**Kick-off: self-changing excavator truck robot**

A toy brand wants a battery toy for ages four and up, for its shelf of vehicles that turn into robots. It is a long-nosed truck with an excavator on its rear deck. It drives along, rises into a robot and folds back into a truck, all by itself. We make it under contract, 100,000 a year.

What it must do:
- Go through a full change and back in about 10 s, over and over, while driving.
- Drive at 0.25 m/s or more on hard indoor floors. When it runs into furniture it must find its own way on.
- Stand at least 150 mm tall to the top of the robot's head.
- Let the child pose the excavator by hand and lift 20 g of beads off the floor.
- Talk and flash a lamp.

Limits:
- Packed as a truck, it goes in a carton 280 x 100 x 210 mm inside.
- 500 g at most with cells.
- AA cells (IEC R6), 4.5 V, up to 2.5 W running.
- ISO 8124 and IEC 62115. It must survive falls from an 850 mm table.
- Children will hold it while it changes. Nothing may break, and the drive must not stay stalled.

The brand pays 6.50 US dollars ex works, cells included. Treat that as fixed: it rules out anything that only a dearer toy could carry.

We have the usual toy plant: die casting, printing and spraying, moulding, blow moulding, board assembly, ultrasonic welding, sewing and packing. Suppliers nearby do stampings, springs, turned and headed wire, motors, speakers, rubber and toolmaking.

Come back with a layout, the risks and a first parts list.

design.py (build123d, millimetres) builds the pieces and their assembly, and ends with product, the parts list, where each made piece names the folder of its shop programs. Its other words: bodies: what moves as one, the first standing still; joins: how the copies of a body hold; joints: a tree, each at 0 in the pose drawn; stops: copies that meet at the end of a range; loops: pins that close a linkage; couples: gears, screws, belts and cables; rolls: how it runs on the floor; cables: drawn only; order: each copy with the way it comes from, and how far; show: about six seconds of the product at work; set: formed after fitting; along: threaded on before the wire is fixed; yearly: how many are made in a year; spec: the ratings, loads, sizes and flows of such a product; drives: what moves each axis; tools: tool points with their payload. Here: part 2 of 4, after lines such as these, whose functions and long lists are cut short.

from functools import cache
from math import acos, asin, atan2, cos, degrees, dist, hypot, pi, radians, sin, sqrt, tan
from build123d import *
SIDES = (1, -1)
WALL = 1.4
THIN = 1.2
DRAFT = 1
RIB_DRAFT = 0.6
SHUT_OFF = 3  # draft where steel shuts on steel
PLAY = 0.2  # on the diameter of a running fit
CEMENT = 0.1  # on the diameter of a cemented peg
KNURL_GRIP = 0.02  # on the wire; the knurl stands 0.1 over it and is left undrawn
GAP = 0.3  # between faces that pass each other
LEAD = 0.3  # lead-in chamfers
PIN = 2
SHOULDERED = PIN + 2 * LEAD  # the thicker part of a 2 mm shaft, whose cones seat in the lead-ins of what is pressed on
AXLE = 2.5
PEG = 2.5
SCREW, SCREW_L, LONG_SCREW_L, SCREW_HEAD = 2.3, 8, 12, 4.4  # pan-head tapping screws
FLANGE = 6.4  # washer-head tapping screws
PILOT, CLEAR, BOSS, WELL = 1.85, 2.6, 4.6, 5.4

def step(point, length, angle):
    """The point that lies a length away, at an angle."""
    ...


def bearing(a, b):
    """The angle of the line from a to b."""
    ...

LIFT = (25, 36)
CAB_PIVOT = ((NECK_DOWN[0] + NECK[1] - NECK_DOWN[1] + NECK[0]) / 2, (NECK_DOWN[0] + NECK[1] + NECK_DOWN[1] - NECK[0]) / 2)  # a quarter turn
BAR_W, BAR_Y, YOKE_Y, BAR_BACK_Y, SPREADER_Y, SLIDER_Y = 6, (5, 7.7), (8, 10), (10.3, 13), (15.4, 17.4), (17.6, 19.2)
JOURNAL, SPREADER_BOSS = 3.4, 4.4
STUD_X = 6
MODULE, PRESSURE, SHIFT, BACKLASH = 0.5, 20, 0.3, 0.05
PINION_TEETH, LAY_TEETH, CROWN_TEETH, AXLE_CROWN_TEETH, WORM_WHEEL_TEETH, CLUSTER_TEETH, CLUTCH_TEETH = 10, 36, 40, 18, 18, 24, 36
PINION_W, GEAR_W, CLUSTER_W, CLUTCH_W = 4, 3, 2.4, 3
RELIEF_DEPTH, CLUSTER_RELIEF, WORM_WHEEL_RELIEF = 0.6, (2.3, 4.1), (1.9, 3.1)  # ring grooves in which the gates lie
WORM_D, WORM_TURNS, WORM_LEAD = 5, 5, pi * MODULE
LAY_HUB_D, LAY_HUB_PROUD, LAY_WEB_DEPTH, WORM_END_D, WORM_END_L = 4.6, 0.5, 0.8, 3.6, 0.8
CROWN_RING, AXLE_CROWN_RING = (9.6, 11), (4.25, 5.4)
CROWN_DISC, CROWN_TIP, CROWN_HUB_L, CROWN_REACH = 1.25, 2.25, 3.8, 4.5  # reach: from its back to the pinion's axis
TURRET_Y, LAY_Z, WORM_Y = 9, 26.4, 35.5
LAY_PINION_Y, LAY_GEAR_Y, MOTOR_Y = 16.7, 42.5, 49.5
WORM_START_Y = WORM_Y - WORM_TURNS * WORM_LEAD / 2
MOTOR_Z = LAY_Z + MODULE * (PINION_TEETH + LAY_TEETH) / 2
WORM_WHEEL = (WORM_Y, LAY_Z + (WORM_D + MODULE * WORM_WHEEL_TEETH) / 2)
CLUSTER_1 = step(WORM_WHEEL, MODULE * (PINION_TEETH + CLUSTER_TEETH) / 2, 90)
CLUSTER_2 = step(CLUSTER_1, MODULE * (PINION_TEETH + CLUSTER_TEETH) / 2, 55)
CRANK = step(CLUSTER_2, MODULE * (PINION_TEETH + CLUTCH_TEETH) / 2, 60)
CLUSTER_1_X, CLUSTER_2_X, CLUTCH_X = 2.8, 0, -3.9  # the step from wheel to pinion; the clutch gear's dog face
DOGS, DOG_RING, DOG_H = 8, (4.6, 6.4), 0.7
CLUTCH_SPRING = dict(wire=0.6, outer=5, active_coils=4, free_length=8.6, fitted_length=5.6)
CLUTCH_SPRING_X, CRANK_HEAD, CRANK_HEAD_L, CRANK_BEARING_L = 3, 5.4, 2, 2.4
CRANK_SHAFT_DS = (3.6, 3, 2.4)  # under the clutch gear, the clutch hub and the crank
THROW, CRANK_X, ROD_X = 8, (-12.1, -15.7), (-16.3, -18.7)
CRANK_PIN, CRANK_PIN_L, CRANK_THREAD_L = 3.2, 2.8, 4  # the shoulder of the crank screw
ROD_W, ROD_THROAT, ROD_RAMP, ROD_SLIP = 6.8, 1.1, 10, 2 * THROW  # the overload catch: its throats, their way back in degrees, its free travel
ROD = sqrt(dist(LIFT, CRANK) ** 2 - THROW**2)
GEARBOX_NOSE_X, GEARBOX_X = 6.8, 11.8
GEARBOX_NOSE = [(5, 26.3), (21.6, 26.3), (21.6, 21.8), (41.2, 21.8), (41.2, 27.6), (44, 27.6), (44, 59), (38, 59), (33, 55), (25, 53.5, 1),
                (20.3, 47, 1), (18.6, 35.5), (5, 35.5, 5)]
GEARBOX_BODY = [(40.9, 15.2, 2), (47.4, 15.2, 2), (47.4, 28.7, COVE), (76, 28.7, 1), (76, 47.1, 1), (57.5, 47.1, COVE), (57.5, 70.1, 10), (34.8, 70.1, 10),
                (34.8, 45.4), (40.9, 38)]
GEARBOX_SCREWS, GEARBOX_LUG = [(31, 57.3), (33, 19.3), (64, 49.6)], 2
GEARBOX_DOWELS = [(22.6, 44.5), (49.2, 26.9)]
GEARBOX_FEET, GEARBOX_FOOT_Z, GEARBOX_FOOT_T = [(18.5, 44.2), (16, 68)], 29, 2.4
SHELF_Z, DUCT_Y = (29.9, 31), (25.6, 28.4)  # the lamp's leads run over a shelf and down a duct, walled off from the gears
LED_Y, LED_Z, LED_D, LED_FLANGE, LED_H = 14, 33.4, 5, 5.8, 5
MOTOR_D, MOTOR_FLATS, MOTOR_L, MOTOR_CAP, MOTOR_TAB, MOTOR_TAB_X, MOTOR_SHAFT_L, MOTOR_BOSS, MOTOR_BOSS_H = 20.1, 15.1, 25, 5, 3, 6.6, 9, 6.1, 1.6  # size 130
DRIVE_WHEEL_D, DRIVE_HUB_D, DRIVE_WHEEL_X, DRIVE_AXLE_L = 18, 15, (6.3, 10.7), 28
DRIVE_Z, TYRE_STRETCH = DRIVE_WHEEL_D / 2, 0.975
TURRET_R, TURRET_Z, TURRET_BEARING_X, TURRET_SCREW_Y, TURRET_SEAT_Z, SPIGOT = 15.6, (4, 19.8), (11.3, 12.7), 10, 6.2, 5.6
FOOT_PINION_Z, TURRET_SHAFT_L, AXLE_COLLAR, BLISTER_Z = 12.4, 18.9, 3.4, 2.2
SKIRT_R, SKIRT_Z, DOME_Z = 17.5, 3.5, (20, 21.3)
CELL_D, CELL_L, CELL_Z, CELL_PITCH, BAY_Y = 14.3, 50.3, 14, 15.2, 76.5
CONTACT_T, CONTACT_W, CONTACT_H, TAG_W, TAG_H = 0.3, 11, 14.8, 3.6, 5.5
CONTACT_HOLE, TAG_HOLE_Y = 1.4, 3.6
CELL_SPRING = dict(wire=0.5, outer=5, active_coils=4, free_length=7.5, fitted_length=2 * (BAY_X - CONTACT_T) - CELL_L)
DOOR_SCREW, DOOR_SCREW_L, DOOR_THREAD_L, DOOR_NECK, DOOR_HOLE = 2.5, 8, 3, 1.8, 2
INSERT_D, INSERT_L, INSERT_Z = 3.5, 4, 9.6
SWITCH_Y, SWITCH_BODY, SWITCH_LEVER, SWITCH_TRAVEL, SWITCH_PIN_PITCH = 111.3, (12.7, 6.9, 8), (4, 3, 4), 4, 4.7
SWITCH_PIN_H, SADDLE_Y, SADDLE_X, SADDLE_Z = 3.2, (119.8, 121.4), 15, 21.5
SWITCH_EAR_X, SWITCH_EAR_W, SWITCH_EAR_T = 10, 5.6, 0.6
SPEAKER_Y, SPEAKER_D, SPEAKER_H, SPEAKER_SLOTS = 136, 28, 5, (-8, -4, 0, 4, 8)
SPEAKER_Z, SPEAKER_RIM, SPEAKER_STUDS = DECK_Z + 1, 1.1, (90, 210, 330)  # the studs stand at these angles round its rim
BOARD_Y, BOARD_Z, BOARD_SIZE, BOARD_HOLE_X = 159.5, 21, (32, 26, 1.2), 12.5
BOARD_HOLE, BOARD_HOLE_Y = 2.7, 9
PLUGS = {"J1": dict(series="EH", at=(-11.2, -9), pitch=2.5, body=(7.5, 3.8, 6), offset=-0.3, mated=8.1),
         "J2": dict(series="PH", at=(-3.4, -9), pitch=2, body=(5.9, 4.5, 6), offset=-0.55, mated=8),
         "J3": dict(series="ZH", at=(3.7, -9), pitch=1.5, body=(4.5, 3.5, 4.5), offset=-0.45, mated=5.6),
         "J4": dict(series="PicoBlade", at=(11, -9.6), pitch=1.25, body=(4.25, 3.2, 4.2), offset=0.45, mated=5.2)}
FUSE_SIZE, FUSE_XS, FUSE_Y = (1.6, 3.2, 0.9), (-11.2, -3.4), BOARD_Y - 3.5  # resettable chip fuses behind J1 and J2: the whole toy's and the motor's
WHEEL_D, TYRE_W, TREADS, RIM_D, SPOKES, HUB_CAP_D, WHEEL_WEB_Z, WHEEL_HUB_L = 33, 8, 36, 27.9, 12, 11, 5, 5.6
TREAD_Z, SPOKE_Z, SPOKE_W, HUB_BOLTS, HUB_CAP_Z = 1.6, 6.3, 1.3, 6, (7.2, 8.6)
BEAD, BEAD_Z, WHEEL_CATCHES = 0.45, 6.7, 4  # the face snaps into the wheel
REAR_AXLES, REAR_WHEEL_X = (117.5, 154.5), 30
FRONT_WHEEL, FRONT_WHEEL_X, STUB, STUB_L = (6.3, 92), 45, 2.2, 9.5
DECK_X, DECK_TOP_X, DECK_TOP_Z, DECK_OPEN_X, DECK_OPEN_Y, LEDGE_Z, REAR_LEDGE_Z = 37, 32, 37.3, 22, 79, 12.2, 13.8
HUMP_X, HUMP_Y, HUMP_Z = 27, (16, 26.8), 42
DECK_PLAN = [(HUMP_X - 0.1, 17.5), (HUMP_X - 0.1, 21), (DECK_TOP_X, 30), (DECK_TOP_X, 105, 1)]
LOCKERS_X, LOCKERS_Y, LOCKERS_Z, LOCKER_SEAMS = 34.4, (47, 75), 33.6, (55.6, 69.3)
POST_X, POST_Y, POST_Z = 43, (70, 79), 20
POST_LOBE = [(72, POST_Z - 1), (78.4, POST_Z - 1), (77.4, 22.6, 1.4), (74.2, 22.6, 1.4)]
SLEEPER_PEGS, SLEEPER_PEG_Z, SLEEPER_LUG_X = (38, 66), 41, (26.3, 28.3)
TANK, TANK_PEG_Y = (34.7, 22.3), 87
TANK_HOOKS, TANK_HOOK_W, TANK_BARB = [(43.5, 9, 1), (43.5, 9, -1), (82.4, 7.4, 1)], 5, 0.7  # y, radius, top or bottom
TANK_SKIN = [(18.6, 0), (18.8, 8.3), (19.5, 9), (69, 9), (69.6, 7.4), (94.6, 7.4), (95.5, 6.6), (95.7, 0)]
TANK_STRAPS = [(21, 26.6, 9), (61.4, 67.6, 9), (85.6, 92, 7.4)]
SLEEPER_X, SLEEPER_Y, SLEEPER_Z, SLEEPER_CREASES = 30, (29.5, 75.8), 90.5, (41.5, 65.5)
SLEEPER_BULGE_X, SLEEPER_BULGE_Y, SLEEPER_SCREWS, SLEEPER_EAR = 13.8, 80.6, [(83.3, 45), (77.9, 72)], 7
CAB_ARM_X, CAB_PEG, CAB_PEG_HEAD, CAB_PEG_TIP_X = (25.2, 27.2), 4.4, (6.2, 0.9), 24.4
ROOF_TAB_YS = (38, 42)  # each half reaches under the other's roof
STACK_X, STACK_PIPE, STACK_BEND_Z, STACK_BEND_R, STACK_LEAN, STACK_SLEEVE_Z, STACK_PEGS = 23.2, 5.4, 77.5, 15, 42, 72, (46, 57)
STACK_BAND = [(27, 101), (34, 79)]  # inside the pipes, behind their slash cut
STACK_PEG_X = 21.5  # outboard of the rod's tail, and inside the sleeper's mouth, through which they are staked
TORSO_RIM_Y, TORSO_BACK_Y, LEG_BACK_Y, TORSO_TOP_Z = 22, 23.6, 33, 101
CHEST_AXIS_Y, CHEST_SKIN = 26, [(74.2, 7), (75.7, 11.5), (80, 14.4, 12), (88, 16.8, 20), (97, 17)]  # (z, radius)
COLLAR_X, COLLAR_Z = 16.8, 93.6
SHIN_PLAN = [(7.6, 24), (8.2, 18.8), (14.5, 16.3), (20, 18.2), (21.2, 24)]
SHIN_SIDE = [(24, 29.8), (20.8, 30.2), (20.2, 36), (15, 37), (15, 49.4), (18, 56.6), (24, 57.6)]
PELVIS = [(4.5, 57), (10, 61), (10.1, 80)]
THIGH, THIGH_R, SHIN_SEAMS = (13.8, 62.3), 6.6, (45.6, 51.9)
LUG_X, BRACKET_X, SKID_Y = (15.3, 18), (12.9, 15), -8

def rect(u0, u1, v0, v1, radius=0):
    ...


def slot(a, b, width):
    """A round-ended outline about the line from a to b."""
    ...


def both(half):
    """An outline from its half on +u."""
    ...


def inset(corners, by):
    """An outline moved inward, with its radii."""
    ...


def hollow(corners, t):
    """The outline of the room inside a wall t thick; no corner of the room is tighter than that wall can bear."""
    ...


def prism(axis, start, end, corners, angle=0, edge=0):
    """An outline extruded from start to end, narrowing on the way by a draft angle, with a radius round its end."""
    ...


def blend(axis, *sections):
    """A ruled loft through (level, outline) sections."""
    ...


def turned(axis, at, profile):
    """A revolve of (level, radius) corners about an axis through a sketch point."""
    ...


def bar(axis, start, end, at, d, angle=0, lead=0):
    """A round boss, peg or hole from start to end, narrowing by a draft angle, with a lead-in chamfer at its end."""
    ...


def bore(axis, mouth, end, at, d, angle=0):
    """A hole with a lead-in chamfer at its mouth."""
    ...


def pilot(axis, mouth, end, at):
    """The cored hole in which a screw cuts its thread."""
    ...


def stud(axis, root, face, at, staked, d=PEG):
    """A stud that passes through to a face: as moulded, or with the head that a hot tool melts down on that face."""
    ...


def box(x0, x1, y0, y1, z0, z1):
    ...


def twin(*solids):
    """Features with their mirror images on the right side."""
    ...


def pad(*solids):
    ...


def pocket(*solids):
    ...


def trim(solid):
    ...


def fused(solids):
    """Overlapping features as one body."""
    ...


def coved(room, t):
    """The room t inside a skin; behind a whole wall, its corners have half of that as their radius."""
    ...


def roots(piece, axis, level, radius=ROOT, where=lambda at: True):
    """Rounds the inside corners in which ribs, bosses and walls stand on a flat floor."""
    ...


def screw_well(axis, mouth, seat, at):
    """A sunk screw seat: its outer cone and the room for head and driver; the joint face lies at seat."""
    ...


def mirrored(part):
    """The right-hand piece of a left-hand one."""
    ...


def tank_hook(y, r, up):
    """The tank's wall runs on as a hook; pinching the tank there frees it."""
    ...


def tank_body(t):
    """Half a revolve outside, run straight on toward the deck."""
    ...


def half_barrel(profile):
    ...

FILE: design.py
def tank_seat():
    """The deck's flank, against which the tank lies."""
    flank = [(0, 0), (HUMP_X, 0), *[(c[0] + 0.1, c[1]) for c in DECK_PLAN[1:3]], (DECK_TOP_X + 0.1, LOCKERS_Y[0] - 0.2),
             (LOCKERS_X + 0.1, LOCKERS_Y[0] - 0.1),
             (LOCKERS_X + 0.1, LOCKERS_Y[1] + 0.1), (DECK_TOP_X + 0.1, LOCKERS_Y[1] + 0.2), (DECK_TOP_X + 0.1, 120), (0, 120)]
    post = [rect(POST_Y[0], POST_Y[1], -10, POST_Z), POST_LOBE]
    return fused([prism("z", -10, 60, flank), *[prism("x", 20, 60, inset(outline, -0.45), RIB_DRAFT) for outline in post]])


@cache
def make_left_tank():
    with BuildPart() as tank:
        pad(tank_body(0))
        for front, rear, r in TANK_STRAPS:
            beads = [(front + 0.2, r + 0.5), (front + 0.7, r + 0.8), (front + 1.3, r + 0.4), (rear - 1.3, r + 0.4), (rear - 0.7, r + 0.8),
                     (rear - 0.2, r + 0.5)]
            pad(half_barrel([(front, 0), *beads, (rear, 0)]))
        pocket(tank_body(THIN), tank_seat())
        peg = (TANK_PEG_Y, TANK[1])
        pad(bar("x", TANK[0] + TANK_SKIN[4][1] - 0.8, DECK_TOP_X - 0.2, peg, 3.8, DRAFT),
            bar("x", DECK_TOP_X - 0.2, DECK_TOP_X - 2.3, peg, PEG, lead=LEAD))
        pad(*[tank_hook(*hook) for hook in TANK_HOOKS])
    return tank.part


def make_right_tank():
    return mirrored(make_left_tank())


def sleeper_body(t):
    """The left half of the sleeper; its room is open below, inward and between the front posts."""
    low, (front, rear) = DECK_TOP_Z - 0.25 - 5 * t, SLEEPER_Y

    def side(by, top):
        return inset([(front, low), (rear, low), (rear, 66), (rear - 3, top - 4), (rear - 9, top), (front + 5.5, top), (front, top - 7.5)], by)

    shell = blend("x", (-t, side(t - 0.02 * t, SLEEPER_Z)), (SLEEPER_X - 5 - t / 2, side(t + 0.3, SLEEPER_Z)),
                  (SLEEPER_X - t, side(t + 0.4, SLEEPER_Z - 4 + t / 3)))
    bulge = prism("x", -t, SLEEPER_BULGE_X - t, inset([(rear - 8, low + 0.3), (SLEEPER_BULGE_Y, low + 0.3), (SLEEPER_BULGE_Y, 50), (rear - 8, 62)], t), DRAFT)
    return coved(shell, t) + coved(bulge, t)


def sleeper_mouth():
    """The open front of the sleeper, in which the legs stand."""
    return prism("x", -2, DECK_OPEN_X + 1.7, rect(20, SLEEPER_Y[0] + 2.2, 20, SLEEPER_Z - 8), DRAFT)


def sleeper_slot():
    """The cab's arm swings through this."""
    return prism("x", CAB_ARM_X[0] - GAP, CAB_ARM_X[1] + GAP, rect(10, CAB_PIVOT[0] + 6.5, CAB_PIVOT[1] - 6.5, 120))


def stack_holes(out=80):
    return [bar("y", SLEEPER_Y[1] - 3, out, (STACK_PEG_X, z), PEG + PLAY) for z in STACK_PEGS]


def cab_peg_seat():
    """The peg's head lies flush."""
    floor = SLEEPER_X - CAB_PEG_HEAD[1]
    return [bar("x", floor, SLEEPER_X + 2, CAB_PIVOT, CAB_PEG_HEAD[0] + PLAY), bore("x", floor, CAB_ARM_X[1], CAB_PIVOT, CAB_PEG + CEMENT)]


def roof_tab(y):
    """A rib under the roof that runs on past the seam."""
    under = SLEEPER_Z - WALL
    rib = prism("x", CAB_ARM_X[0] - GAP, -2, rect(y - 1, y + 1, under - 1.8, under + 0.7), RIB_DRAFT)
    return rib - prism("y", y - 2, y + 2, [(-3, under - 0.8), (-1.2, under - 0.05), (0, under - 0.05), (0, under + 2), (-3, under + 2)])


@cache
def sleeper_panel():
    with BuildPart() as panel:
        pad(sleeper_body(0))
        pad(blend("x", (SLEEPER_X - 0.2, rect(51, SLEEPER_Y[1] - 0.6, DECK_TOP_Z + 0.3,
                                              66)[:2] + [(SLEEPER_Y[1] - 0.6, 66), (SLEEPER_Y[1] - 3.4, 82), (51, 85)]),
                  (SLEEPER_X + 1.6, rect(61.5, SLEEPER_Y[1] - 0.7, DECK_TOP_Z + 0.4,
                                         66)[:2] + [(SLEEPER_Y[1] - 0.7, 65.5), (SLEEPER_Y[1] - 1, 66), (61.5, 66)])))
        pad(prism("x", DECK_OPEN_X + 0.4, SLEEPER_X + 1.4, rect(HUMP_Y[1] + 0.1, SLEEPER_Y[0] + 1, DECK_TOP_Z + 0.1, 46.5), DRAFT))  # plinth
        pocket(sleeper_body(WALL), sleeper_mouth(), sleeper_slot())
        pocket(*[prism("z", z - 0.3, z + 0.3,
                       [(SLEEPER_X - 0.3, 34), (SLEEPER_X - 0.3, 52), (SLEEPER_X + 1.25, 61.5), (SLEEPER_X + 1.25, 80), (40, 80), (40, 34)])
                 for z in SLEEPER_CREASES])
        pad(bar("x", SLEEPER_X - 1, CAB_ARM_X[1] + GAP, CAB_PIVOT, CAB_PEG_HEAD[0] + 2 * THIN))
        pocket(*cab_peg_seat(), *stack_holes())
        pad(*[bar("x", SLEEPER_X - 1, SLEEPER_LUG_X[0] - 0.3, (y, SLEEPER_PEG_Z), PEG, lead=LEAD) for y in SLEEPER_PEGS])
    return panel.part


def screw_ears(places, toward, length):
    """Ears on a split case, each tied to the wall that lies toward an angle."""
    return [prism("x", 0, length, slot(at, step(at, 1.1, angle), BOSS + 0.2), RIB_DRAFT) for at, angle in zip(places, toward)]


def make_left_sleeper():
    with BuildPart() as sleeper:
        add(sleeper_panel())
        pad(*screw_ears(SLEEPER_SCREWS, (180, 180), SLEEPER_EAR), roof_tab(ROOF_TAB_YS[0]))
        pocket(*[pilot("x", 0, SLEEPER_EAR, at) for at in SLEEPER_SCREWS])
    return sleeper.part


def make_right_sleeper():
    with BuildPart() as sleeper:
        add(sleeper_panel())
        pad(*screw_ears(SLEEPER_SCREWS, (180, 180), GEARBOX_LUG), roof_tab(ROOF_TAB_YS[1]))
        pocket(*[bar("x", 0, GEARBOX_LUG, at, CLEAR) for at in SLEEPER_SCREWS])
        mirror(about=Plane.YZ, mode=Mode.REPLACE)
    return sleeper.part


def make_cab_peg():
    """Cemented into the sleeper, along z from under its head; the cab's arm turns on its thinner end."""
    (head, height), wall, tip = CAB_PEG_HEAD, SLEEPER_X - CAB_PEG_HEAD[1] - CAB_ARM_X[1] - GAP, SLEEPER_X - CAB_PEG_HEAD[1] - CAB_PEG_TIP_X
    with BuildPart() as peg:
        pad(bar("z", 0, -height, (0, 0), head), bar("z", 0, wall, (0, 0), CAB_PEG, lead=LEAD), bar("z", wall, tip, (0, 0), JOURNAL, RIB_DRAFT, 0.5))
    return peg.part


def stack_pipes(t, extra=0):
    """Three half pipes side by side, which rise behind the sleeper and bend outward."""
    back, r = SLEEPER_Y[1], STACK_PIPE / 2 + 0.5 - t + extra
    bend = (STACK_X + STACK_BEND_R, STACK_BEND_Z)
    with BuildPart(mode=Mode.PRIVATE) as pipes:
        with BuildLine(Plane.XZ.offset(-back)) as path:
            Line((STACK_X, DECK_TOP_Z + 0.2 - t), (STACK_X, STACK_BEND_Z))
            arc = CenterArc(bend, STACK_BEND_R, 180, -STACK_LEAN)
            PolarLine(step(bend, STACK_BEND_R, 180 - STACK_LEAN), 26, 90 - STACK_LEAN)
        with BuildSketch(Plane.XY.offset(DECK_TOP_Z + 0.2 - t)):
            for k in (-1, 0, 1):
                with Locations((STACK_X + k * STACK_PIPE, back + 1)):
                    Circle(r)
                    Rectangle(2 * r, 1 + t, align=(Align.CENTER, Align.MAX))
            with Locations((STACK_X, back - 5 * bool(t))):
                Rectangle(40, 20, align=(Align.CENTER, Align.MIN), mode=Mode.INTERSECT)
        sweep(path=path.line)
    return pipes.part


def stack_notch():
    # The foot is cut back, to pass over the vent on its way in
    back = SLEEPER_Y[1]
    return prism("x", -50, 50, [(back + 1.1, DECK_TOP_Z - 2), (back + 1.2, DECK_TOP_Z + 1.9), (back + 9, DECK_TOP_Z + 2.1),
                                (back + 9, DECK_TOP_Z - 2)])


@cache
def make_left_stack(staked=True):
    back = SLEEPER_Y[1]
    with BuildPart() as stack:
        pad(stack_pipes(0), stack_pipes(0, 0.4) & prism("y", back, back + 8, rect(0, 40, DECK_TOP_Z + 0.2, STACK_SLEEVE_Z), DRAFT))
        pocket(stack_pipes(1.05))
        pad((stack_pipes(0.6) - stack_pipes(1.45)) & prism("y", back + 8, back + 1, slot(*STACK_BAND, THIN)))
        trim(prism("y", back, back + 8, [(0, DECK_TOP_Z + 0.55), (51.5, DECK_TOP_Z + 0.55), (28, 113), (0, 113)], DRAFT))  # slash cut
        pocket(stack_notch())
        pad(*[prism("y", back + 3.5, back + 0.05, rect(STACK_PEG_X - 2, STACK_PEG_X + 2, z - 1.8, z + 1.8), DRAFT) & stack_pipes(0.4)
              for z in STACK_PEGS])
        pad(*[s for z in STACK_PEGS for s in (bar("y", back + 0.05, back - 0.25, (STACK_PEG_X, z), 3.4),
                                              stud("y", back - 0.25, back - WALL - 0.31, (STACK_PEG_X, z), staked))])
    return stack.part


def make_right_stack(staked=True):
    return mirrored(make_left_stack(staked))


# Road wheels, about z with the inner face at 0


def catch_window():
    """The opening in a wheel's web through which the core reaches under a catch."""
    under = WHEEL_WEB_Z - THIN - 0.1
    inside_rim = bar("z", under, TYRE_W, (0, 0), RIM_D + 2 * BEAD + 0.4, RIB_DRAFT)
    return prism("z", under, BEAD_Z + 0.1, rect(RIM_D / 2 - THIN, WHEEL_D, -2.6, 2.6), 3) & inside_rim


def make_road_wheel():
    r, lip, hole = WHEEL_D / 2, RIM_D / 2 + 0.05, (AXLE - KNURL_GRIP) / 2
    with BuildPart() as wheel:
        pad(turned("z", (0, 0), [(0, hole + LEAD), (0, 2.7), (WHEEL_WEB_Z - THIN, 2.8), (WHEEL_WEB_Z - THIN, r - 1.8), (0, r - 1.7),
                                 (0, r - 0.5, 0.8), (TREAD_Z, r), (TYRE_W, r - 0.08, 1.2),
                                 (TYRE_W, lip + BEAD + 0.08), (WHEEL_WEB_Z, lip + BEAD + 0.03), (WHEEL_WEB_Z, 2.8), (WHEEL_HUB_L, 2.7),
                                 (WHEEL_HUB_L, hole), (LEAD, hole)]))
        groove = prism("z", TYRE_W, TREAD_Z, rect(r - 0.6, r + 1, -0.6, 0.6), RIB_DRAFT)
        with PolarLocations(0, TREADS, 180 / TREADS):
            pocket(groove)
        # Catches for the face
        window = catch_window()
        catch = prism("y", -2.2, 2.2, [(lip - 0.05, BEAD_Z + 0.1), (r - 1.6, BEAD_Z + 0.1), (r - 1.6, TYRE_W - 0.1), (lip + BEAD, TYRE_W - 0.1),
                                       (lip - 0.05, BEAD_Z + 0.5)])
        with PolarLocations(0, WHEEL_CATCHES, 180 / WHEEL_CATCHES):
            pad(catch)
            pocket(window)
    return wheel.part


def make_wheel_face():
    rim, cap, (under, top) = RIM_D / 2, HUB_CAP_D / 2, HUB_CAP_Z
    with BuildPart() as face:
        pad(turned("z", (0, 0), [(WHEEL_WEB_Z, rim - 1.3), (WHEEL_WEB_Z, rim - 0.1), (BEAD_Z - 0.9, rim + BEAD), (BEAD_Z, rim + BEAD),
                                 (BEAD_Z, rim - 0.05), (TYRE_W, rim - 0.05, 0.5), (TYRE_W, rim - 1.7, 0.5), (SPOKE_Z, rim - 1.7)]))
        pad(turned("z", (0, 0), [(SPOKE_Z, cap - 1.5), (SPOKE_Z, cap), (top, cap - 0.2, 0.6), (top, 0), (under, 0), (under, cap - 1.6)]))
        spoke = prism("y", -SPOKE_W / 2, SPOKE_W / 2,
                      [(cap - 0.6, SPOKE_Z), (rim - 1, SPOKE_Z), (rim - 1, TYRE_W - 0.3), (rim - 4.6, TYRE_W - 0.3, 6), (cap - 0.6, SPOKE_Z + 1)])
        with PolarLocations(0, SPOKES):
            pad(spoke)
        pocket(*[bar("z", top, top - 0.35, step((0, 0), 3, 360 * k / HUB_BOLTS), 1.1) for k in range(HUB_BOLTS)],
               bar("z", top, top - 0.25, (0, 0), 2))
        pocket(box(rim, rim + 1, -cap, cap, WHEEL_WEB_Z, BEAD_Z))  # a flat in the bead for the gate
    return face.part


# Gears, about z, with a tooth on +x


def teeth(count, start, end, shift):
    """An involute spur gear; a pinion's shift is made up by its wheel."""
    pitch, angle = MODULE * count / 2, radians(PRESSURE)
    base, root, tip = pitch * cos(angle), pitch - MODULE * (1.25 - shift), pitch + MODULE * (1 + shift - 0.1 * (shift > 0))

    def flank(r, side, k):
        roll = acos(min(base / r, 1))
        half = (MODULE * (pi / 2 + 2 * shift * tan(angle)) - BACKLASH) / (2 * pitch) + tan(angle) - angle - tan(roll) + roll
        return step((0, 0), r, 360 * k / count + side * degrees(half))

    foot, edges = max(base, root), []
    for k in range(count):
        edges += [Edge.make_three_point_arc(*[flank(r, side, k) for r in (foot, (foot + tip) / 2, tip)]) for side in (-1, 1)]
        edges += [Edge.make_line(flank(root, side, k), flank(foot, side, k)) for side in (-1, 1) if root < base]
        edges += [Edge.make_line(flank(tip, -1, k), flank(tip, 1, k)), Edge.make_line(flank(root, 1, k), flank(root, -1, k + 1))]
    with BuildPart(mode=Mode.PRIVATE) as gear:
        with BuildSketch(Plane.XY.offset(start)):
            make_face(edges)
        extrude(amount=end - start)
    return gear.part


def meshed(driver, driver_turn, follower, count):
    """How far a wheel is turned so that it meshes with a pinion."""
    line = bearing(driver, follower)
    return line + 180 - (180 - (line - driver_turn) * PINION_TEETH) / count


def make_pinion():
    with BuildPart() as pinion:
        pad(teeth(PINION_TEETH, 0, PINION_W, SHIFT))
        pocket(bore("z", 0, PINION_W, (0, 0), PIN - KNURL_GRIP), bore("z", PINION_W, 0, (0, 0), PIN - KNURL_GRIP))
    return pinion.part


def make_lay_gear():
    with BuildPart() as gear:
        pad(teeth(LAY_TEETH, LAY_HUB_PROUD, GEAR_W - LAY_HUB_PROUD, -SHIFT), bar("z", 0, GEAR_W, (0, 0), LAY_HUB_D))
        pocket(*[turned("z", (0, 0), rect(z, z + LAY_WEB_DEPTH, LAY_HUB_D / 2, 6.8)) for z in (0, GEAR_W - LAY_WEB_DEPTH)])
        pocket(bore("z", 0, GEAR_W, (0, 0), PIN - KNURL_GRIP), bore("z", GEAR_W, 0, (0, 0), PIN - KNURL_GRIP))
    return gear.part


def crown_section(count, r):
    """A crown tooth's section at a radius: the rack that the pinion rolls on there."""
    angle = radians(PRESSURE)
    roll, pitch = acos(min(cos(angle) * MODULE * count / 2 / r, 0.97)), r * PINION_TEETH / count
    pinion = 2 * pitch * ((pi / 2 + 2 * SHIFT * tan(angle)) / PINION_TEETH + tan(angle) - angle - tan(roll) + roll)
    half = (2 * pi * r / count - pinion - 2 * BACKLASH) / 2
    return both([(half + (CROWN_REACH - z - pitch) * tan(roll), z) for z in (CROWN_DISC - 0.05, CROWN_TIP)])


def crown(count, ring, shaft_d):
    with BuildPart() as gear:
        pad(bar("z", 0, CROWN_DISC, (0, 0), 2 * ring[1] + 0.3), bar("z", CROWN_DISC, CROWN_HUB_L, (0, 0), shaft_d + 2.4))
        tooth = blend("x", *[(r, crown_section(count, r)) for r in ring])
        with PolarLocations(0, count):
            pad(tooth)
        pocket(bore("z", 0, CROWN_HUB_L, (0, 0), shaft_d - KNURL_GRIP))
    return gear.part


def make_crown_gear():
    return crown(CROWN_TEETH, CROWN_RING, PIN)


def make_axle_crown():
    return crown(AXLE_CROWN_TEETH, AXLE_CROWN_RING, SHOULDERED)


def make_worm():
    """Single start, right hand."""
    r, length, slope = WORM_D / 2, WORM_TURNS * WORM_LEAD, tan(radians(PRESSURE))
    half = WORM_LEAD / 4
    with BuildPart() as worm:
        pad(bar("z", 0, length, (0, 0), WORM_D + 1.8 * MODULE))
        with BuildPart(mode=Mode.PRIVATE) as groove:
            with BuildLine() as path:
                Helix(WORM_LEAD, WORM_LEAD, r)
            with BuildSketch(Plane.XZ):
                Polygon(*[(r + up, side * (half + up * slope))
                          for up, side in ((-1.25 * MODULE, -1), (MODULE, -1), (MODULE, 1), (-1.25 * MODULE, 1))], align=None)
            sweep(path=path.line, is_frenet=True)
        for k in range(-1, WORM_TURNS + 1):
            pocket(Pos(0, 0, k * WORM_LEAD) * Rot(0, 0, 180) * groove.part)
        pocket(*[turned("z", (0, 0), rect(z, z + WORM_END_L, WORM_END_D / 2, WORM_D)) for z in (0, length - WORM_END_L)])
        pocket(bore("z", 0, length, (0, 0), PIN - KNURL_GRIP))
    return worm.part


def ring_groove(face, floor, radii):
    """A ring groove in a gear's face."""
    return turned("z", (0, 0), [(face, radii[0]), (face, radii[1]), (floor, radii[1] - 0.05), (floor, radii[0] + 0.05)])


def make_worm_wheel():
    with BuildPart() as wheel:
        pad(teeth(WORM_WHEEL_TEETH, -GEAR_W / 2, GEAR_W / 2, 0), teeth(PINION_TEETH, GEAR_W / 2, GEARBOX_NOSE_X - WALL - 0.2, SHIFT))
        pocket(ring_groove(-GEAR_W / 2, RELIEF_DEPTH - GEAR_W / 2, WORM_WHEEL_RELIEF), bore("z", -GEAR_W / 2, GEARBOX_NOSE_X, (0, 0), PIN + PLAY))
    return wheel.part


def make_cluster_gear():
    with BuildPart() as gear:
        pad(teeth(CLUSTER_TEETH, 0, CLUSTER_W, -SHIFT), teeth(PINION_TEETH, -PINION_W, 0, SHIFT))
        pocket(ring_groove(CLUSTER_W, CLUSTER_W - RELIEF_DEPTH, CLUSTER_RELIEF), bore("z", CLUSTER_W, -PINION_W, (0, 0), PIN + PLAY))
    return gear.part


def dog(level, rise):
    """One clutch dog on +x, with flanks at 45 degrees."""
    return blend("x", *[(r, both([(r * tan(pi / DOGS / 2) + DOG_H / 2 - 0.03, level - rise * 0.01),
                                  (r * tan(pi / DOGS / 2) - DOG_H / 2 - 0.03, level + rise)])) for r in DOG_RING])


def make_clutch_gear():
    with BuildPart() as gear:
        pad(teeth(CLUTCH_TEETH, 0, CLUTCH_W, -SHIFT), bar("z", CLUTCH_W, CLUTCH_SPRING_X - CLUTCH_X, (0, 0), 6, DRAFT))
        pocket(turned("z", (0, 0), [(CLUTCH_W, 3), (CLUTCH_W, 6.9), (1.5, 6.9), (1.5, 3)]))
        tooth = dog(0, -DOG_H)
        with PolarLocations(0, DOGS):
            pad(tooth)
        pocket(bore("z", 0, CLUTCH_SPRING_X - CLUTCH_X, (0, 0), CRANK_SHAFT_DS[0] + PLAY))
    return gear.part


def make_clutch_hub():
    """Its disc's face lies at z = 0."""
    end = -(GEARBOX_X - CRANK_BEARING_L - 0.2 + CLUTCH_X - DOG_H)
    with BuildPart() as hub:
        pad(bar("z", 0, -WALL, (0, 0), 2 * DOG_RING[1] + 1), bar("z", -WALL, end, (0, 0), 6, DRAFT))
        tooth = dog(0, DOG_H)
        with PolarLocations(0, DOGS, 180 / DOGS):
            pad(tooth)
        pocket(bore("z", 0, end, (0, 0), CRANK_SHAFT_DS[1] - KNURL_GRIP))
    return hub.part


def make_crank():
    """The boss for its screw lies on +x and points to -z; it keeps the rod clear of the hub, over which it sweeps."""
    hub, boss = CRANK_X[1] - CRANK_X[0], ROD_X[0] - CRANK_X[0] + PLAY
    with BuildPart() as crank:
        pad(prism("z", 0, -2, slot((0, 0), (THROW, 0), 7)), bar("z", -2, hub, (0, 0), 5.6), bar("z", -2, boss, (THROW, 0), 5.6))
        pad(box(0, THROW, -1, 1, hub + 0.1, -2))
        pocket(bore("z", 0, hub, (0, 0), CRANK_SHAFT_DS[2] - KNURL_GRIP), pilot("z", boss, 0, (THROW, 0)))
    return crank.part


def make_rod():
    """The crank pin sits between two spring beams. At about 25 N, also at a dead centre where the clutch cannot slip, it snaps through a throat
    and runs free until the torso meets its other stop; the next turn of the crank draws it back up the ramp, at about 12 N."""
    thick, r, throat = ROD_X[0] - ROD_X[1], (CRANK_PIN + PLAY) / 2, ROD_THROAT / 2
    ramp = r + LEAD + (r - throat) / tan(radians(ROD_RAMP))
    track = [(-ROD_SLIP - r, -r, r), (-ramp, -r), (-r - LEAD, -throat), (r + LEAD, -throat), (ramp, -r), (ROD_SLIP + r, -r, r)]
    with BuildPart() as rod:
        pad(prism("z", 0, thick, slot((0, 0), (ROD - ROD_SLIP - r - 2, 0), 4.4)), bar("z", 0, thick, (0, 0), 5.6),
            prism("z", 0, thick, slot((ROD - ROD_SLIP - 0.6, 0), (ROD + ROD_SLIP + 0.6, 0), ROD_W)))
        pocket(prism("z", 0, thick, [(ROD + u, side * v, *radius) for side in SIDES for u, v, *radius in track[::side]]))
        pocket(bore("z", 0, thick, (0, 0), AXLE + PLAY), bore("z", 0, thick, (ROD, 0), 2 * r))
    return rod.part

# Gearbox, split on x = 0


def gearbox_body(t):
    """The left half's skin (t = 0), or the room t inside it."""
    nose = prism("x", -t, GEARBOX_NOSE_X - t, hollow(GEARBOX_NOSE, t), DRAFT, t / 2 or 0.7)
    return nose + prism("x", -t, GEARBOX_X - t, hollow(GEARBOX_BODY, t), RIB_DRAFT, t / 2)


def gearbox_mouths():
    """Where the gearbox is open: under the lay pinion, under the lamp's duct, and behind the motor's tags."""
    return [prism("x", -1, GEARBOX_NOSE_X - WALL, rect(LAY_PINION_Y - 0.7, GEARBOX_NOSE[1][0] - 0.05, 20, 30), SHUT_OFF),
            prism("x", -1, GEARBOX_NOSE_X - WALL - 0.2, rect(*DUCT_Y, 20, 25), SHUT_OFF),
            prism("x", -1, MOTOR_TAB_X + 1.6, rect(MOTOR_Y + MOTOR_L - 1.4, 85, MOTOR_Z - 3.8, MOTOR_Z + 3.8), SHUT_OFF)]


def bezel_slab():
    """What lies under the rim of the lamp's bezel, which falls away from the seam."""
    return prism("x", 0, 6, rect(7.35, 20, 30, GEARBOX_NOSE[-1][1] + 1.15), SHUT_OFF)


def gearbox_channels():
    """What lies half in each half: the lamp's recess and seat, and the bearings of both shafts and the motor."""
    top = GEARBOX_NOSE[-1][1]
    lamp = [(LED_Z - 2, 0), (LED_Z - 2, 2), (LED_Z, 2), (LED_Z, LED_FLANGE / 2 + 0.1), (LED_Z + 1.1, LED_FLANGE / 2 + 0.1),
            (LED_Z + 1.1, LED_D / 2 + 0.1), (top + 2, LED_D / 2 + 0.1), (top + 2, 0)]
    return [prism("z", top + 0.1, top + 2,
                  both([(2.7, 8.4), (4.5, 10.4), (4.5, 17.6)])) & prism("x", -1, 6, rect(0, 17.65, top + 0.05, 40), RIB_DRAFT),
            turned("z", (0, LED_Y), lamp),
            bore("z", GEARBOX_NOSE[0][1], FOOT_PINION_Z + TURRET_SHAFT_L + 0.3, (0, TURRET_Y), PIN + PLAY),
            bar("y", LAY_PINION_Y, LAY_GEAR_Y, (0, LAY_Z), PIN + PLAY), bar("y", MOTOR_Y - 2, MOTOR_Y + 1, (0, MOTOR_Z), MOTOR_BOSS + 0.1)]


@cache
def gearbox_half():
    nose, wide, top = GEARBOX_NOSE_X - WALL, GEARBOX_X - WALL, GEARBOX_NOSE[-1][1]
    with BuildPart() as half:
        pad(gearbox_body(0))
        # Lamp bezel and the steps below the knees
        pad(prism("z", top - 1.2, top + 1.2, [(0, 7.3), (3.2, 7.3), (5.6, 10), (5.6, 19), (0, 19)]) & bezel_slab())
        pad(prism("x", 0, 2.6, [(21.8, 48.2), (20.2, 49, 0.4), (21.4, 51.4), (22.4, 51.3), (23, 53.8, 0.4), (26, 53.9), (26, 52.5)], 8))
        pocket(gearbox_body(WALL), *gearbox_mouths())
        # Bearing blocks of the turret shaft and the lay shaft, the lamp's seat, the motor's wall and cradle
        pad(prism("x", nose + 0.5, 0, rect(GEARBOX_NOSE[1][0] + 0.05, GEARBOX_NOSE[1][0] + 3, GEARBOX_NOSE[2][1] + 1, SHELF_Z[0] + 0.5), DRAFT))
        pad(prism("x", nose + 0.5, 0, rect(TURRET_Y + 1.8, DUCT_Y[0] - 0.6, *SHELF_Z), RIB_DRAFT),
            prism("x", nose + 0.5, 0, rect(DUCT_Y[1] + 0.1, DUCT_Y[1] + 1.3, GEARBOX_NOSE[2][1] + 1, LED_Z - 0.6), RIB_DRAFT))
        pad(prism("x", nose + 0.5, 0, rect(TURRET_Y - 3.2, TURRET_Y + 2.4, 27, 30.2), DRAFT),
            prism("x", nose + 0.5, 0, rect(LED_Y - 4.2, LED_Y + 4.4, LED_Z - 1.2, top - 0.6), DRAFT))
        pad(prism("x", wide + 0.5, 0, rect(MOTOR_Y - 1.7, MOTOR_Y, 29.2, 46), RIB_DRAFT))
        cradle = prism("x", wide + 0.5, 0, rect(MOTOR_Y + 12, MOTOR_Y + 13.6, 29.2, 46.4), RIB_DRAFT)
        flat = MOTOR_FLATS / 2 + 0.05
        pad(cradle - (bar("y", MOTOR_Y, 80, (0, MOTOR_Z),
                          MOTOR_D + 0.1) & prism("x", 12, -1, rect(0, 90, MOTOR_Z - flat + 0.06, MOTOR_Z + flat - 0.06), -RIB_DRAFT)))
        pad(bar("x", nose + 0.5, 3.6, LIFT, 5.2), bar("x", GEARBOX_NOSE_X - 1, GEARBOX_NOSE_X + 0.6, LIFT, 5.2))
        roots(half, "x", nose)
        roots(half, "x", wide, where=lambda at: at.Y < MOTOR_Y + 12.5)
        roots(half, "x", wide)
        roots(half, "x", GEARBOX_NOSE_X, where=lambda at: at.Y > WORM_Y - 2)
        pad(bar("x", nose + 0.5, 0, GEARBOX_DOWELS[0], 4.4, RIB_DRAFT), bar("x", 0, 3.6, GEARBOX_DOWELS[1], 4.4, RIB_DRAFT))
        for x, y in GEARBOX_FEET:
            flare = (x - GEARBOX_X + 1) * tan(radians(RIB_DRAFT))
            foot = prism("x", GEARBOX_X - 1, x + 2.8, rect(y - 3, y + 3, GEARBOX_FOOT_Z - flare, GEARBOX_FOOT_Z + GEARBOX_FOOT_T + flare), RIB_DRAFT)
            pad(foot - prism("z", GEARBOX_FOOT_Z - 1, GEARBOX_FOOT_Z + 3,
                             [(x - CLEAR / 2, y - CLEAR / 2, 1.25), (x + 4, y - CLEAR / 2 - 0.1), (x + 4, y + CLEAR / 2 + 0.1),
                              (x - CLEAR / 2, y + CLEAR / 2, 1.25)]))
        pocket(*gearbox_channels(), bore("x", GEARBOX_NOSE_X + 0.6, 0, LIFT, AXLE + PLAY))
    return half.part


GEAR_PINS = (WORM_WHEEL, CLUSTER_1, CLUSTER_2)
GEAR_PIN_L = 2 * GEARBOX_NOSE_X


def make_left_gearbox():
    head = CLUTCH_SPRING_X + CLUTCH_SPRING["fitted_length"]
    with BuildPart() as case:
        add(gearbox_half())
        pad(*screw_ears(GEARBOX_SCREWS, (-90, 90, -90), GEARBOX_NOSE_X))
        pad(bar("x", GEARBOX_X - 1, CLUSTER_2_X + CLUSTER_W + 0.2, CLUSTER_2, 4.2, RIB_DRAFT), bar("x", GEARBOX_X - 1, head, CRANK, CRANK_HEAD + 2.8))
        roots(case, "x", GEARBOX_X - WALL)
        pocket(*[pilot("x", 0, GEARBOX_NOSE_X, at) for at in GEARBOX_SCREWS], bore("x", 0, 2.6, GEARBOX_DOWELS[0], PIN + 0.15))
        pocket(prism("x", 0, 2.6, slot(*[step(GEARBOX_DOWELS[1], k, bearing(*GEARBOX_DOWELS)) for k in (-0.2, 0.2)], PIN + 0.15)))  # the second dowel sits in a slot
        pocket(*[bar("x", 0, GEAR_PIN_L / 2 + 0.3, at, PIN + PLAY) for at in GEAR_PINS],
               bore("x", head, head + CRANK_HEAD_L + 0.15, CRANK, CRANK_HEAD + PLAY))
    return case.part


def make_right_gearbox():
    with BuildPart() as case:
        add(gearbox_half())
        pad(*screw_ears(GEARBOX_SCREWS, (-90, 90, -90), GEARBOX_LUG), *[bar("x", 0, -2.2, at, PIN, lead=LEAD) for at in GEARBOX_DOWELS])
        for at, wall, face in zip(GEAR_PINS, (GEARBOX_NOSE_X, GEARBOX_NOSE_X, GEARBOX_X),
                                  (GEAR_W / 2, PINION_W - CLUSTER_1_X, PINION_W - CLUSTER_2_X)):
            pad(bar("x", wall - 1, face + 0.2, at, 4.2, RIB_DRAFT))
            pocket(bore("x", face + 0.2, GEAR_PIN_L / 2, at, PIN - KNURL_GRIP))
        pad(bar("x", GEARBOX_X - 1, GEARBOX_X - CRANK_BEARING_L, CRANK, 6.6))
        roots(case, "x", GEARBOX_X - WALL)
        pocket(*[bar("x", 0, GEARBOX_LUG, at, CLEAR) for at in GEARBOX_SCREWS], bore("x", GEARBOX_X - CRANK_BEARING_L, GEARBOX_X, CRANK, CRANK_SHAFT_DS[1] + PLAY))
        mirror(about=Plane.YZ, mode=Mode.REPLACE)
    return case.part


# Turret, about its own axis


def turret_body(t):
    return coved(bar("z", TURRET_Z[0] - t, TURRET_Z[1] - t, (0, 0), 2 * (TURRET_R - t), RIB_DRAFT), t)


def make_turret():
    with BuildPart() as turret:
        pad(turret_body(0))
        pocket(turret_body(THIN))
        pad(turned("z", (0, 0), [(TURRET_Z[1], 5), (DOME_Z[0], 5), (DOME_Z[0], 6.4), (TURRET_Z[1], 6.4)]))  # thrust ring
        pad(bar("z", TURRET_Z[1], LAY_Z - CROWN_REACH - 0.1, (0, 0), SPIGOT, lead=LEAD),
            bar("z", TURRET_Z[1] - 1, FOOT_PINION_Z + PINION_W + 0.2, (0, 0), 5.2))
        pad(*twin(prism("z", TURRET_Z[1] - 1, DRIVE_Z, rect(TURRET_BEARING_X[0] - 0.1, TURRET_R - 0.7, -2.8, 2.8), RIB_DRAFT) & turret_body(0.4)))
        for y in (TURRET_SCREW_Y, -TURRET_SCREW_Y):
            pad(bar("z", TURRET_SEAT_Z, TURRET_Z[1] - 1, (0, y), BOSS, -RIB_DRAFT))
            pocket(pilot("z", TURRET_SEAT_Z, TURRET_Z[1] - THIN, (0, y)))
        roots(turret, "z", TURRET_Z[1] - THIN)
        pocket(bar("x", -DRIVE_AXLE_L / 2 - 0.15, DRIVE_AXLE_L / 2 + 0.15, (0, DRIVE_Z), PIN + PLAY),
               bore("z", FOOT_PINION_Z + PINION_W + 0.2, 25, (0, 0), SHOULDERED + PLAY))
    return turret.part


def turret_cover_wells():
    return [screw_well("z", TURRET_Z[0] - WALL, TURRET_SEAT_Z, (0, y)) for y in (TURRET_SCREW_Y, -TURRET_SCREW_Y)]


def crown_well():
    return bar("x", -CROWN_REACH - 0.4, -1.8, (0, DRIVE_Z), 2 * AXLE_CROWN_RING[1] + 0.8)


def make_turret_cover():
    low = TURRET_Z[0] - WALL
    with BuildPart() as cover:
        pad(bar("z", low, TURRET_Z[0], (0, 0), 2 * TURRET_R), *[outer for outer, _ in turret_cover_wells()])
        pad(*twin(prism("z", TURRET_Z[0], DRIVE_Z, rect(TURRET_BEARING_X[0], TURRET_BEARING_X[1] + 1, -2.6, 2.6), RIB_DRAFT)))
        pad(prism("z", low, BLISTER_Z, rect(-CROWN_REACH - 1.3, -0.6, -4, 4, 1), 30))  # blister under the crown gear
        pocket(crown_well(), *[room for _, room in turret_cover_wells()])
        pocket(*twin(prism("z", 0, TURRET_Z[0], rect(DRIVE_WHEEL_X[0] - 0.4, DRIVE_WHEEL_X[1] + 0.4, -8.1, 8.1, 0.5))))
        pocket(bar("x", -TURRET_R, TURRET_R, (0, DRIVE_Z), PIN + PLAY),
               *[bar("z", low, TURRET_SEAT_Z, (0, y), CLEAR) for y in (TURRET_SCREW_Y, -TURRET_SCREW_Y)])
    return cover.part


def make_drive_wheel():
    """From its inner face at z = 0. Both are fast on the axle: the turret keeps its heading while they grip, and swivels when they slip."""
    width, r, end = DRIVE_WHEEL_X[1] - DRIVE_WHEEL_X[0], DRIVE_HUB_D / 2, TURRET_BEARING_X[0] - DRIVE_WHEEL_X[0] - 0.2
    with BuildPart() as wheel:
        pad(turned("z", (0, 0), [(0, 0), (0, 2.2), (1.6, 2.2), (1.6, r - THIN), (0, r - THIN), (0, r - LEAD), (LEAD, r), (width - 1, r),
                                 (width - 1, r + 0.7), (width, r + 0.7), (width, r - THIN), (2.8, r - THIN), (2.8, 2.2), (end, 2.2), (end, 0)]))
        pocket(bore("z", 0, end, (0, 0), PIN - KNURL_GRIP))
    return wheel.part


def make_tyre():
    width, r = DRIVE_WHEEL_X[1] - DRIVE_WHEEL_X[0] - 1, DRIVE_WHEEL_D / 2
    with BuildPart() as tyre:
        pad(turned("z", (0, 0), [(0.4, DRIVE_HUB_D * TYRE_STRETCH / 2), (0.4, r - 0.4), (0.8, r), (width - 0.4, r), (width, r - 0.4),
                                 (width, DRIVE_HUB_D * TYRE_STRETCH / 2)]))
    return tyre.part


# Steel shafts and pins, along z from 0; a head is (diameter, height)
REAR_AXLE_L = 2 * (REAR_WHEEL_X + WHEEL_HUB_L)
LAY_SHAFT_L = LAY_GEAR_Y + GEAR_W - LAY_PINION_Y
CRANK_SHAFT_L = CLUTCH_SPRING_X + CLUTCH_SPRING["fitted_length"] - CRANK_X[1]
STUB_HEAD, ROD_PIN_HEAD = (4, 0.8), (4, 0.7)
HINGE_PIN_L, LIFT_PIN_L, CAM_PIN_L, ROD_PIN_L, ROD_PIN_X = 2 * LUG_X[1], 42, 30, 8.2, -20.4

# Stepped shafts: each part's (diameter, end). Gears, wheels and the crank are pressed home against the steps
DRIVE_AXLE_STEPS = [(d, DRIVE_AXLE_L / 2 + x) for d, x in ((PIN, -DRIVE_WHEEL_X[0]), (AXLE_COLLAR, -CROWN_REACH), (SHOULDERED, DRIVE_WHEEL_X[0]),
                                                           (PIN, DRIVE_AXLE_L / 2))]
TURRET_SHAFT_STEPS = [(PIN, PINION_W), (SHOULDERED, LAY_Z - CROWN_REACH - FOOT_PINION_Z), (PIN, TURRET_SHAFT_L)]
LAY_SHAFT_STEPS = [(PIN, WORM_START_Y - LAY_PINION_Y - 1), (SHOULDERED, WORM_START_Y - LAY_PINION_Y), (PIN, LAY_SHAFT_L)]
CRANK_SHAFT_STEPS = [(d, CRANK_X[1] + CRANK_SHAFT_L - x) for d, x in zip(CRANK_SHAFT_DS, (CLUTCH_X - DOG_H, *CRANK_X))]


def shaft_profile(steps, head=None):
    """(z, radius) of formed wire with chamfered ends; a head stands below z = 0. A step ends in a cone that fills a bore's lead-in."""
    tip, first, (last, length) = 0.2, steps[0][0] / 2, steps[-1]
    corners = [(-head[1], 0), (-head[1], head[0] / 2 - tip), (tip - head[1], head[0] / 2), (0, head[0] / 2),
               (0, first)] if head else [(0, 0), (0, first - tip), (tip, first)]
    for (before, z), (after, _) in zip(steps, steps[1:]):
        thin, thick, down = min(before, after) / 2, max(before, after) / 2, 1 if before > after else -1
        corners += [(z, thick), *([(z, thin + LEAD)] if thick > thin + LEAD + 0.01 else []), (z + down * LEAD, thin)][::down]
    return [*corners, (length - tip, last / 2), (length, last / 2 - tip), (length, 0)]


def stepped(steps, head=None):
    with BuildPart() as pin:
        pad(turned("z", (0, 0), shaft_profile(steps, head)))
    return pin.part


def shaft(d, length, head=None):
    return stepped([(d, length)], head)


def make_rear_axle():
    return shaft(AXLE, REAR_AXLE_L)


def make_drive_axle():
    return stepped(DRIVE_AXLE_STEPS)


def make_turret_shaft():
    return stepped(TURRET_SHAFT_STEPS)


def make_lay_shaft():
    return stepped(LAY_SHAFT_STEPS)


def make_crank_shaft():
    return stepped(CRANK_SHAFT_STEPS, (CRANK_HEAD, CRANK_HEAD_L))


def make_stub_pin():
    return shaft(STUB, STUB_L, STUB_HEAD)


def make_hinge_pin():
    return shaft(PIN, HINGE_PIN_L)


def make_gear_pin():
    return shaft(PIN, GEAR_PIN_L)


def make_lift_pin():
    return shaft(AXLE, LIFT_PIN_L)


def make_cam_pin():
    return shaft(PIN, CAM_PIN_L)


def make_rod_pin():
    return shaft(AXLE, ROD_PIN_L, ROD_PIN_HEAD)


def coil(sizes):
    with BuildPart() as spring:
        Cylinder(sizes["outer"] / 2, sizes["fitted_length"], align=(Align.CENTER, Align.CENTER, Align.MIN))
        Hole(sizes["outer"] / 2 - sizes["wire"])
    return spring.part


def make_clutch_spring():
    return coil(CLUTCH_SPRING)


def make_cell_spring():
    return coil(CELL_SPRING)


# Electrics


def contact_outline(width):
    """A contact in the flat, hanging from its upper edge."""
    # The tag passes the bay's roof and is twisted there to hold the contact in; it is drawn straight
    return both([(width / 2, -CONTACT_H, 1), (width / 2, 0, 0.5), (TAG_W / 2, 0, 0.2), (TAG_W / 2, TAG_H, 1)])


def contact(width):
    with BuildPart() as plate:
        pad(prism("z", 0, CONTACT_T, contact_outline(width)))
        pocket(bar("z", 0, CONTACT_T, (0, TAG_HOLE_Y), CONTACT_HOLE))
    return plate.part


def make_end_contact():
    return contact(CONTACT_W)


def make_bridge_contact():
    return contact(CONTACT_W + CELL_PITCH)


def make_board():
    with BuildPart() as board:
        with BuildSketch():
            Rectangle(*BOARD_SIZE[:2])
            with Locations((BOARD_HOLE_X, BOARD_HOLE_Y), (-BOARD_HOLE_X, BOARD_HOLE_Y)):
                Circle(BOARD_HOLE / 2, mode=Mode.SUBTRACT)
        extrude(amount=BOARD_SIZE[2])
    return board.part


# Bought parts


def pan_screw(shank, flange=0):
    """A cross-recessed pan head on z = 0, over a shank of (z, radius) corners."""
    head = SCREW_HEAD / 2
    with BuildPart() as screw:
        washer = [(0, flange / 2), (0.5, flange / 2), (0.5, head)] if flange else [(0, head)]
        pad(turned("z", (0, 0), [(shank[0][0], 0), *shank, *washer, (1.1, head), (1.9, 1.45), (1.9, 0)]))
        pocket(box(-1.1, 1.1, -0.25, 0.25, 0.9, 2), box(-0.25, 0.25, -1.1, 1.1, 0.9, 2))
    return screw.part


def tapping_screw(length, flange=0):
    return pan_screw([(-length, 0.6 if flange else 0.25), (-length + (0.6 if flange else 1.84), SCREW / 2), (0, SCREW / 2)], flange)


def make_screw():
    return tapping_screw(SCREW_L)


def make_pivot_screw():
    return tapping_screw(LONG_SCREW_L)


def make_crank_screw():
    tip = -CRANK_PIN_L - CRANK_THREAD_L
    return pan_screw([(tip, 0.6), (tip + 0.6, SCREW / 2), (-CRANK_PIN_L, SCREW / 2), (-CRANK_PIN_L, CRANK_PIN / 2), (0, CRANK_PIN / 2)], FLANGE)


def make_door_screw():
    r, neck = DOOR_SCREW / 2, DOOR_THREAD_L - DOOR_SCREW_L
    return pan_screw([(-DOOR_SCREW_L, r - LEAD), (LEAD - DOOR_SCREW_L, r), (neck, r), (neck, DOOR_NECK / 2), (0, DOOR_NECK / 2)])


def make_door_insert():
    with BuildPart() as insert:
        pad(bar("z", 0, -INSERT_L, (0, 0), INSERT_D))
        pocket(bar("z", 0, -INSERT_L, (0, 0), DOOR_SCREW))
    return insert.part


def make_arm_screw():
    return tapping_screw(LONG_SCREW_L, FLANGE)


def make_cell():
    r = CELL_D / 2
    with BuildPart() as cell:
        pad(turned("z", (0, 0), [(0, 0), (0, r - 0.4), (0.5, r), (CELL_L - 1.7, r), (CELL_L - 1.2, r - 0.4), (CELL_L - 1.2, 2.55), (CELL_L, 2.55),
                                 (CELL_L, 0)]))
    return cell.part


def make_motor():
    """The can's front lies on z = 0, its flats face y."""
    with BuildPart() as motor:
        for less, start, end in ((0, 0, MOTOR_CAP - MOTOR_L), (1, MOTOR_CAP - MOTOR_L, -MOTOR_L)):
            pad(bar("z", start, end, (0, 0), MOTOR_D - less) & prism("z", start, end,
                                                                     rect(-MOTOR_D, MOTOR_D, (less - MOTOR_FLATS) / 2, (MOTOR_FLATS - less) / 2)))
        fillet(motor.faces().sort_by(Axis.Z)[-1].edges(), 0.9)
        pad(bar("z", -MOTOR_L - MOTOR_TAB / 2, MOTOR_BOSS_H, (0, 0), MOTOR_BOSS),
            *twin(box(MOTOR_TAB_X - 0.2, MOTOR_TAB_X + 0.2, -1, 1, -MOTOR_L - MOTOR_TAB, -MOTOR_L)))
        pocket(bar("z", -2.6, MOTOR_BOSS_H, (0, 0), PIN + 0.04))
    return motor.part


def make_motor_shaft():
    with BuildPart() as spindle:
        pad(bar("z", -2.5, MOTOR_SHAFT_L, (0, 0), PIN, lead=0.2))
    return spindle.part


def make_capacitor():
    """A ceramic disc whose leads lie on the motor's tags."""
    with BuildPart() as capacitor:
        pad(bar("z", -0.8, 0.8, (0, 0), 4), box(0.2 - MOTOR_TAB_X, MOTOR_TAB_X - 0.2, -0.25, 0.25, 0.2, 0.7))
    return capacitor.part


def make_led():
    """Its flange stands on z = 0."""
    with BuildPart() as led:
        pad(bar("z", 0, 1, (0, 0), LED_FLANGE), bar("z", 1, LED_H - LED_D / 2, (0, 0), LED_D), *twin(box(1, 1.5, -0.25, 0.25, -2, 0)))
        with Locations((0, 0, LED_H - LED_D / 2)):
            Sphere(LED_D / 2, arc_size1=0, align=None)
    return led.part


def make_switch():
    """The face that the lever leaves lies on z = 0, the pins point up."""
    (length, width, height), (along, across, _) = SWITCH_BODY, SWITCH_LEVER
    with BuildPart() as switch:
        pad(box(-length / 2, length / 2, -width / 2, width / 2, 0, height),
            *[box(x - 0.6, x + 0.6, -0.2, 0.2, height, height + SWITCH_PIN_H) for x in (-SWITCH_PIN_PITCH, 0, SWITCH_PIN_PITCH)])
        pad(prism("z", 0, SWITCH_EAR_T, slot((-SWITCH_EAR_X, 0), (SWITCH_EAR_X, 0), SWITCH_EAR_W)))
        pocket(*twin(bar("z", 0, SWITCH_EAR_T, (SWITCH_EAR_X, 0), PEG + PLAY)))
        pocket(box(-(along + SWITCH_TRAVEL) / 2 - 0.05, (along + SWITCH_TRAVEL) / 2 + 0.05, -across / 2 - 0.1, across / 2 + 0.1, 0, 1))
    return switch.part


def make_switch_lever():
    along, across, out = SWITCH_LEVER
    with BuildPart() as lever:
        pad(box(-along / 2, along / 2, -across / 2, across / 2, -out, 0.95))
    return lever.part


def socket_room(ref, wall=0.5):
    """The socket's pocket with its keyway."""
    length, width, height = PLUGS[ref]["body"]
    return box(wall - length / 2, length / 2 - wall, wall - width / 2, width / 2 - wall, 1.5, height) + box(-0.6, 0.6, -width / 2, 0, 1.5, height)


def make_socket(ref):
    length, width, height = PLUGS[ref]["body"]
    with BuildPart() as socket:
        pad(box(-length / 2, length / 2, -width / 2, width / 2, 0, height))
        pocket(socket_room(ref))
    return socket.part


def make_plug(ref):
    length, width, height = PLUGS[ref]["body"]
    with BuildPart() as plug:
        pad(socket_room(ref, 0.48), box(0.05 - length / 2, length / 2 - 0.05, -width / 2, width / 2, height, PLUGS[ref]["mated"]))
    return plug.part


def make_fuse():
    """It lies on z = 0."""
    width, length, height = FUSE_SIZE
    with BuildPart() as fuse:
        pad(box(-width / 2, width / 2, -length / 2, length / 2, 0, height))
    return fuse.part


def make_speaker():
    """Its rim lies on z = 0, the magnet points up."""
    r = SPEAKER_D / 2
    with BuildPart() as speaker:
        pad(turned("z", (0, 0), [(0, r - 2), (0, r), (SPEAKER_RIM, r), (SPEAKER_RIM, r - 2.3), (3.1, r - 3), (3.1, 6.75), (SPEAKER_H, 6.75),
                                 (SPEAKER_H, 0), (0.8, 0), (1.8, 4.8), (0.5, r - 2)]))
        pad(box(-2.6, 2.6, 7.2, 10.4, 3.1, 3.7))
    return speaker.part


# Torso


def chest(t):
    """The barrel of the chest, t inside its skin."""
    skin = inset([(CHEST_SKIN[0][0], -5), *CHEST_SKIN, (CHEST_SKIN[-1][0], -5)], t)[1:-1]
    return turned("z", (0, CHEST_AXIS_Y), [(skin[0][0], 0), *skin, (skin[-1][0], 0)])


def shin(t):
    return prism("z", 20, 70, inset(SHIN_PLAN, t)) & prism("x", 0, 30, inset(SHIN_SIDE, t))


@cache
def torso_body(t):
    """The front shell's skin (t = 0), or the room t inside it."""
    rim, front = TORSO_RIM_Y + 0.5, YOKE_Y[1] + t
    thigh = turned("y", THIGH, [(rim, 0), (rim, THIGH_R - t), (18.2 + t, THIGH_R - 0.4 - t, 3 - t), (18.2 + t, 0)])
    collar = prism("y", rim, front, rect(t - COLLAR_X, COLLAR_X - t, COLLAR_Z + t, TORSO_TOP_Z - t), DRAFT)
    pelvis = prism("y", rim, 17.5 + t, inset(both(PELVIS), t), 3, 1.6 - t)
    links = twin(prism("y", rim, 20, rect(6, 12, THIGH[1] - 2, THIGH[1] + 2), 3)) if t else []
    return fused([chest(t), collar, pelvis, *links, *twin(shin(t), thigh)]) & box(-30, 30, front, TORSO_RIM_Y + t / 4, 0, 120)


def relief(corners, height, depth):
    """Armour that follows the chest, standing proud of it."""
    return prism("y", depth, 5, corners, 3) & chest(-height) & box(-30, 30, YOKE_Y[1] - 1.5, depth, 0, 120)


def torso_notches():
    """Ways out for the spreader links and the slider."""
    rim, floor = TORSO_RIM_Y + 1, SPREADER_Y[0] - GAP
    return [*twin(prism("y", rim, floor, rect(8, 25, 77.4, COLLAR_Z - 0.1), DRAFT)),
            prism("y", rim, floor, rect(-STUD_X - 3.5, STUD_X + 3.5, 95, 110), DRAFT)]
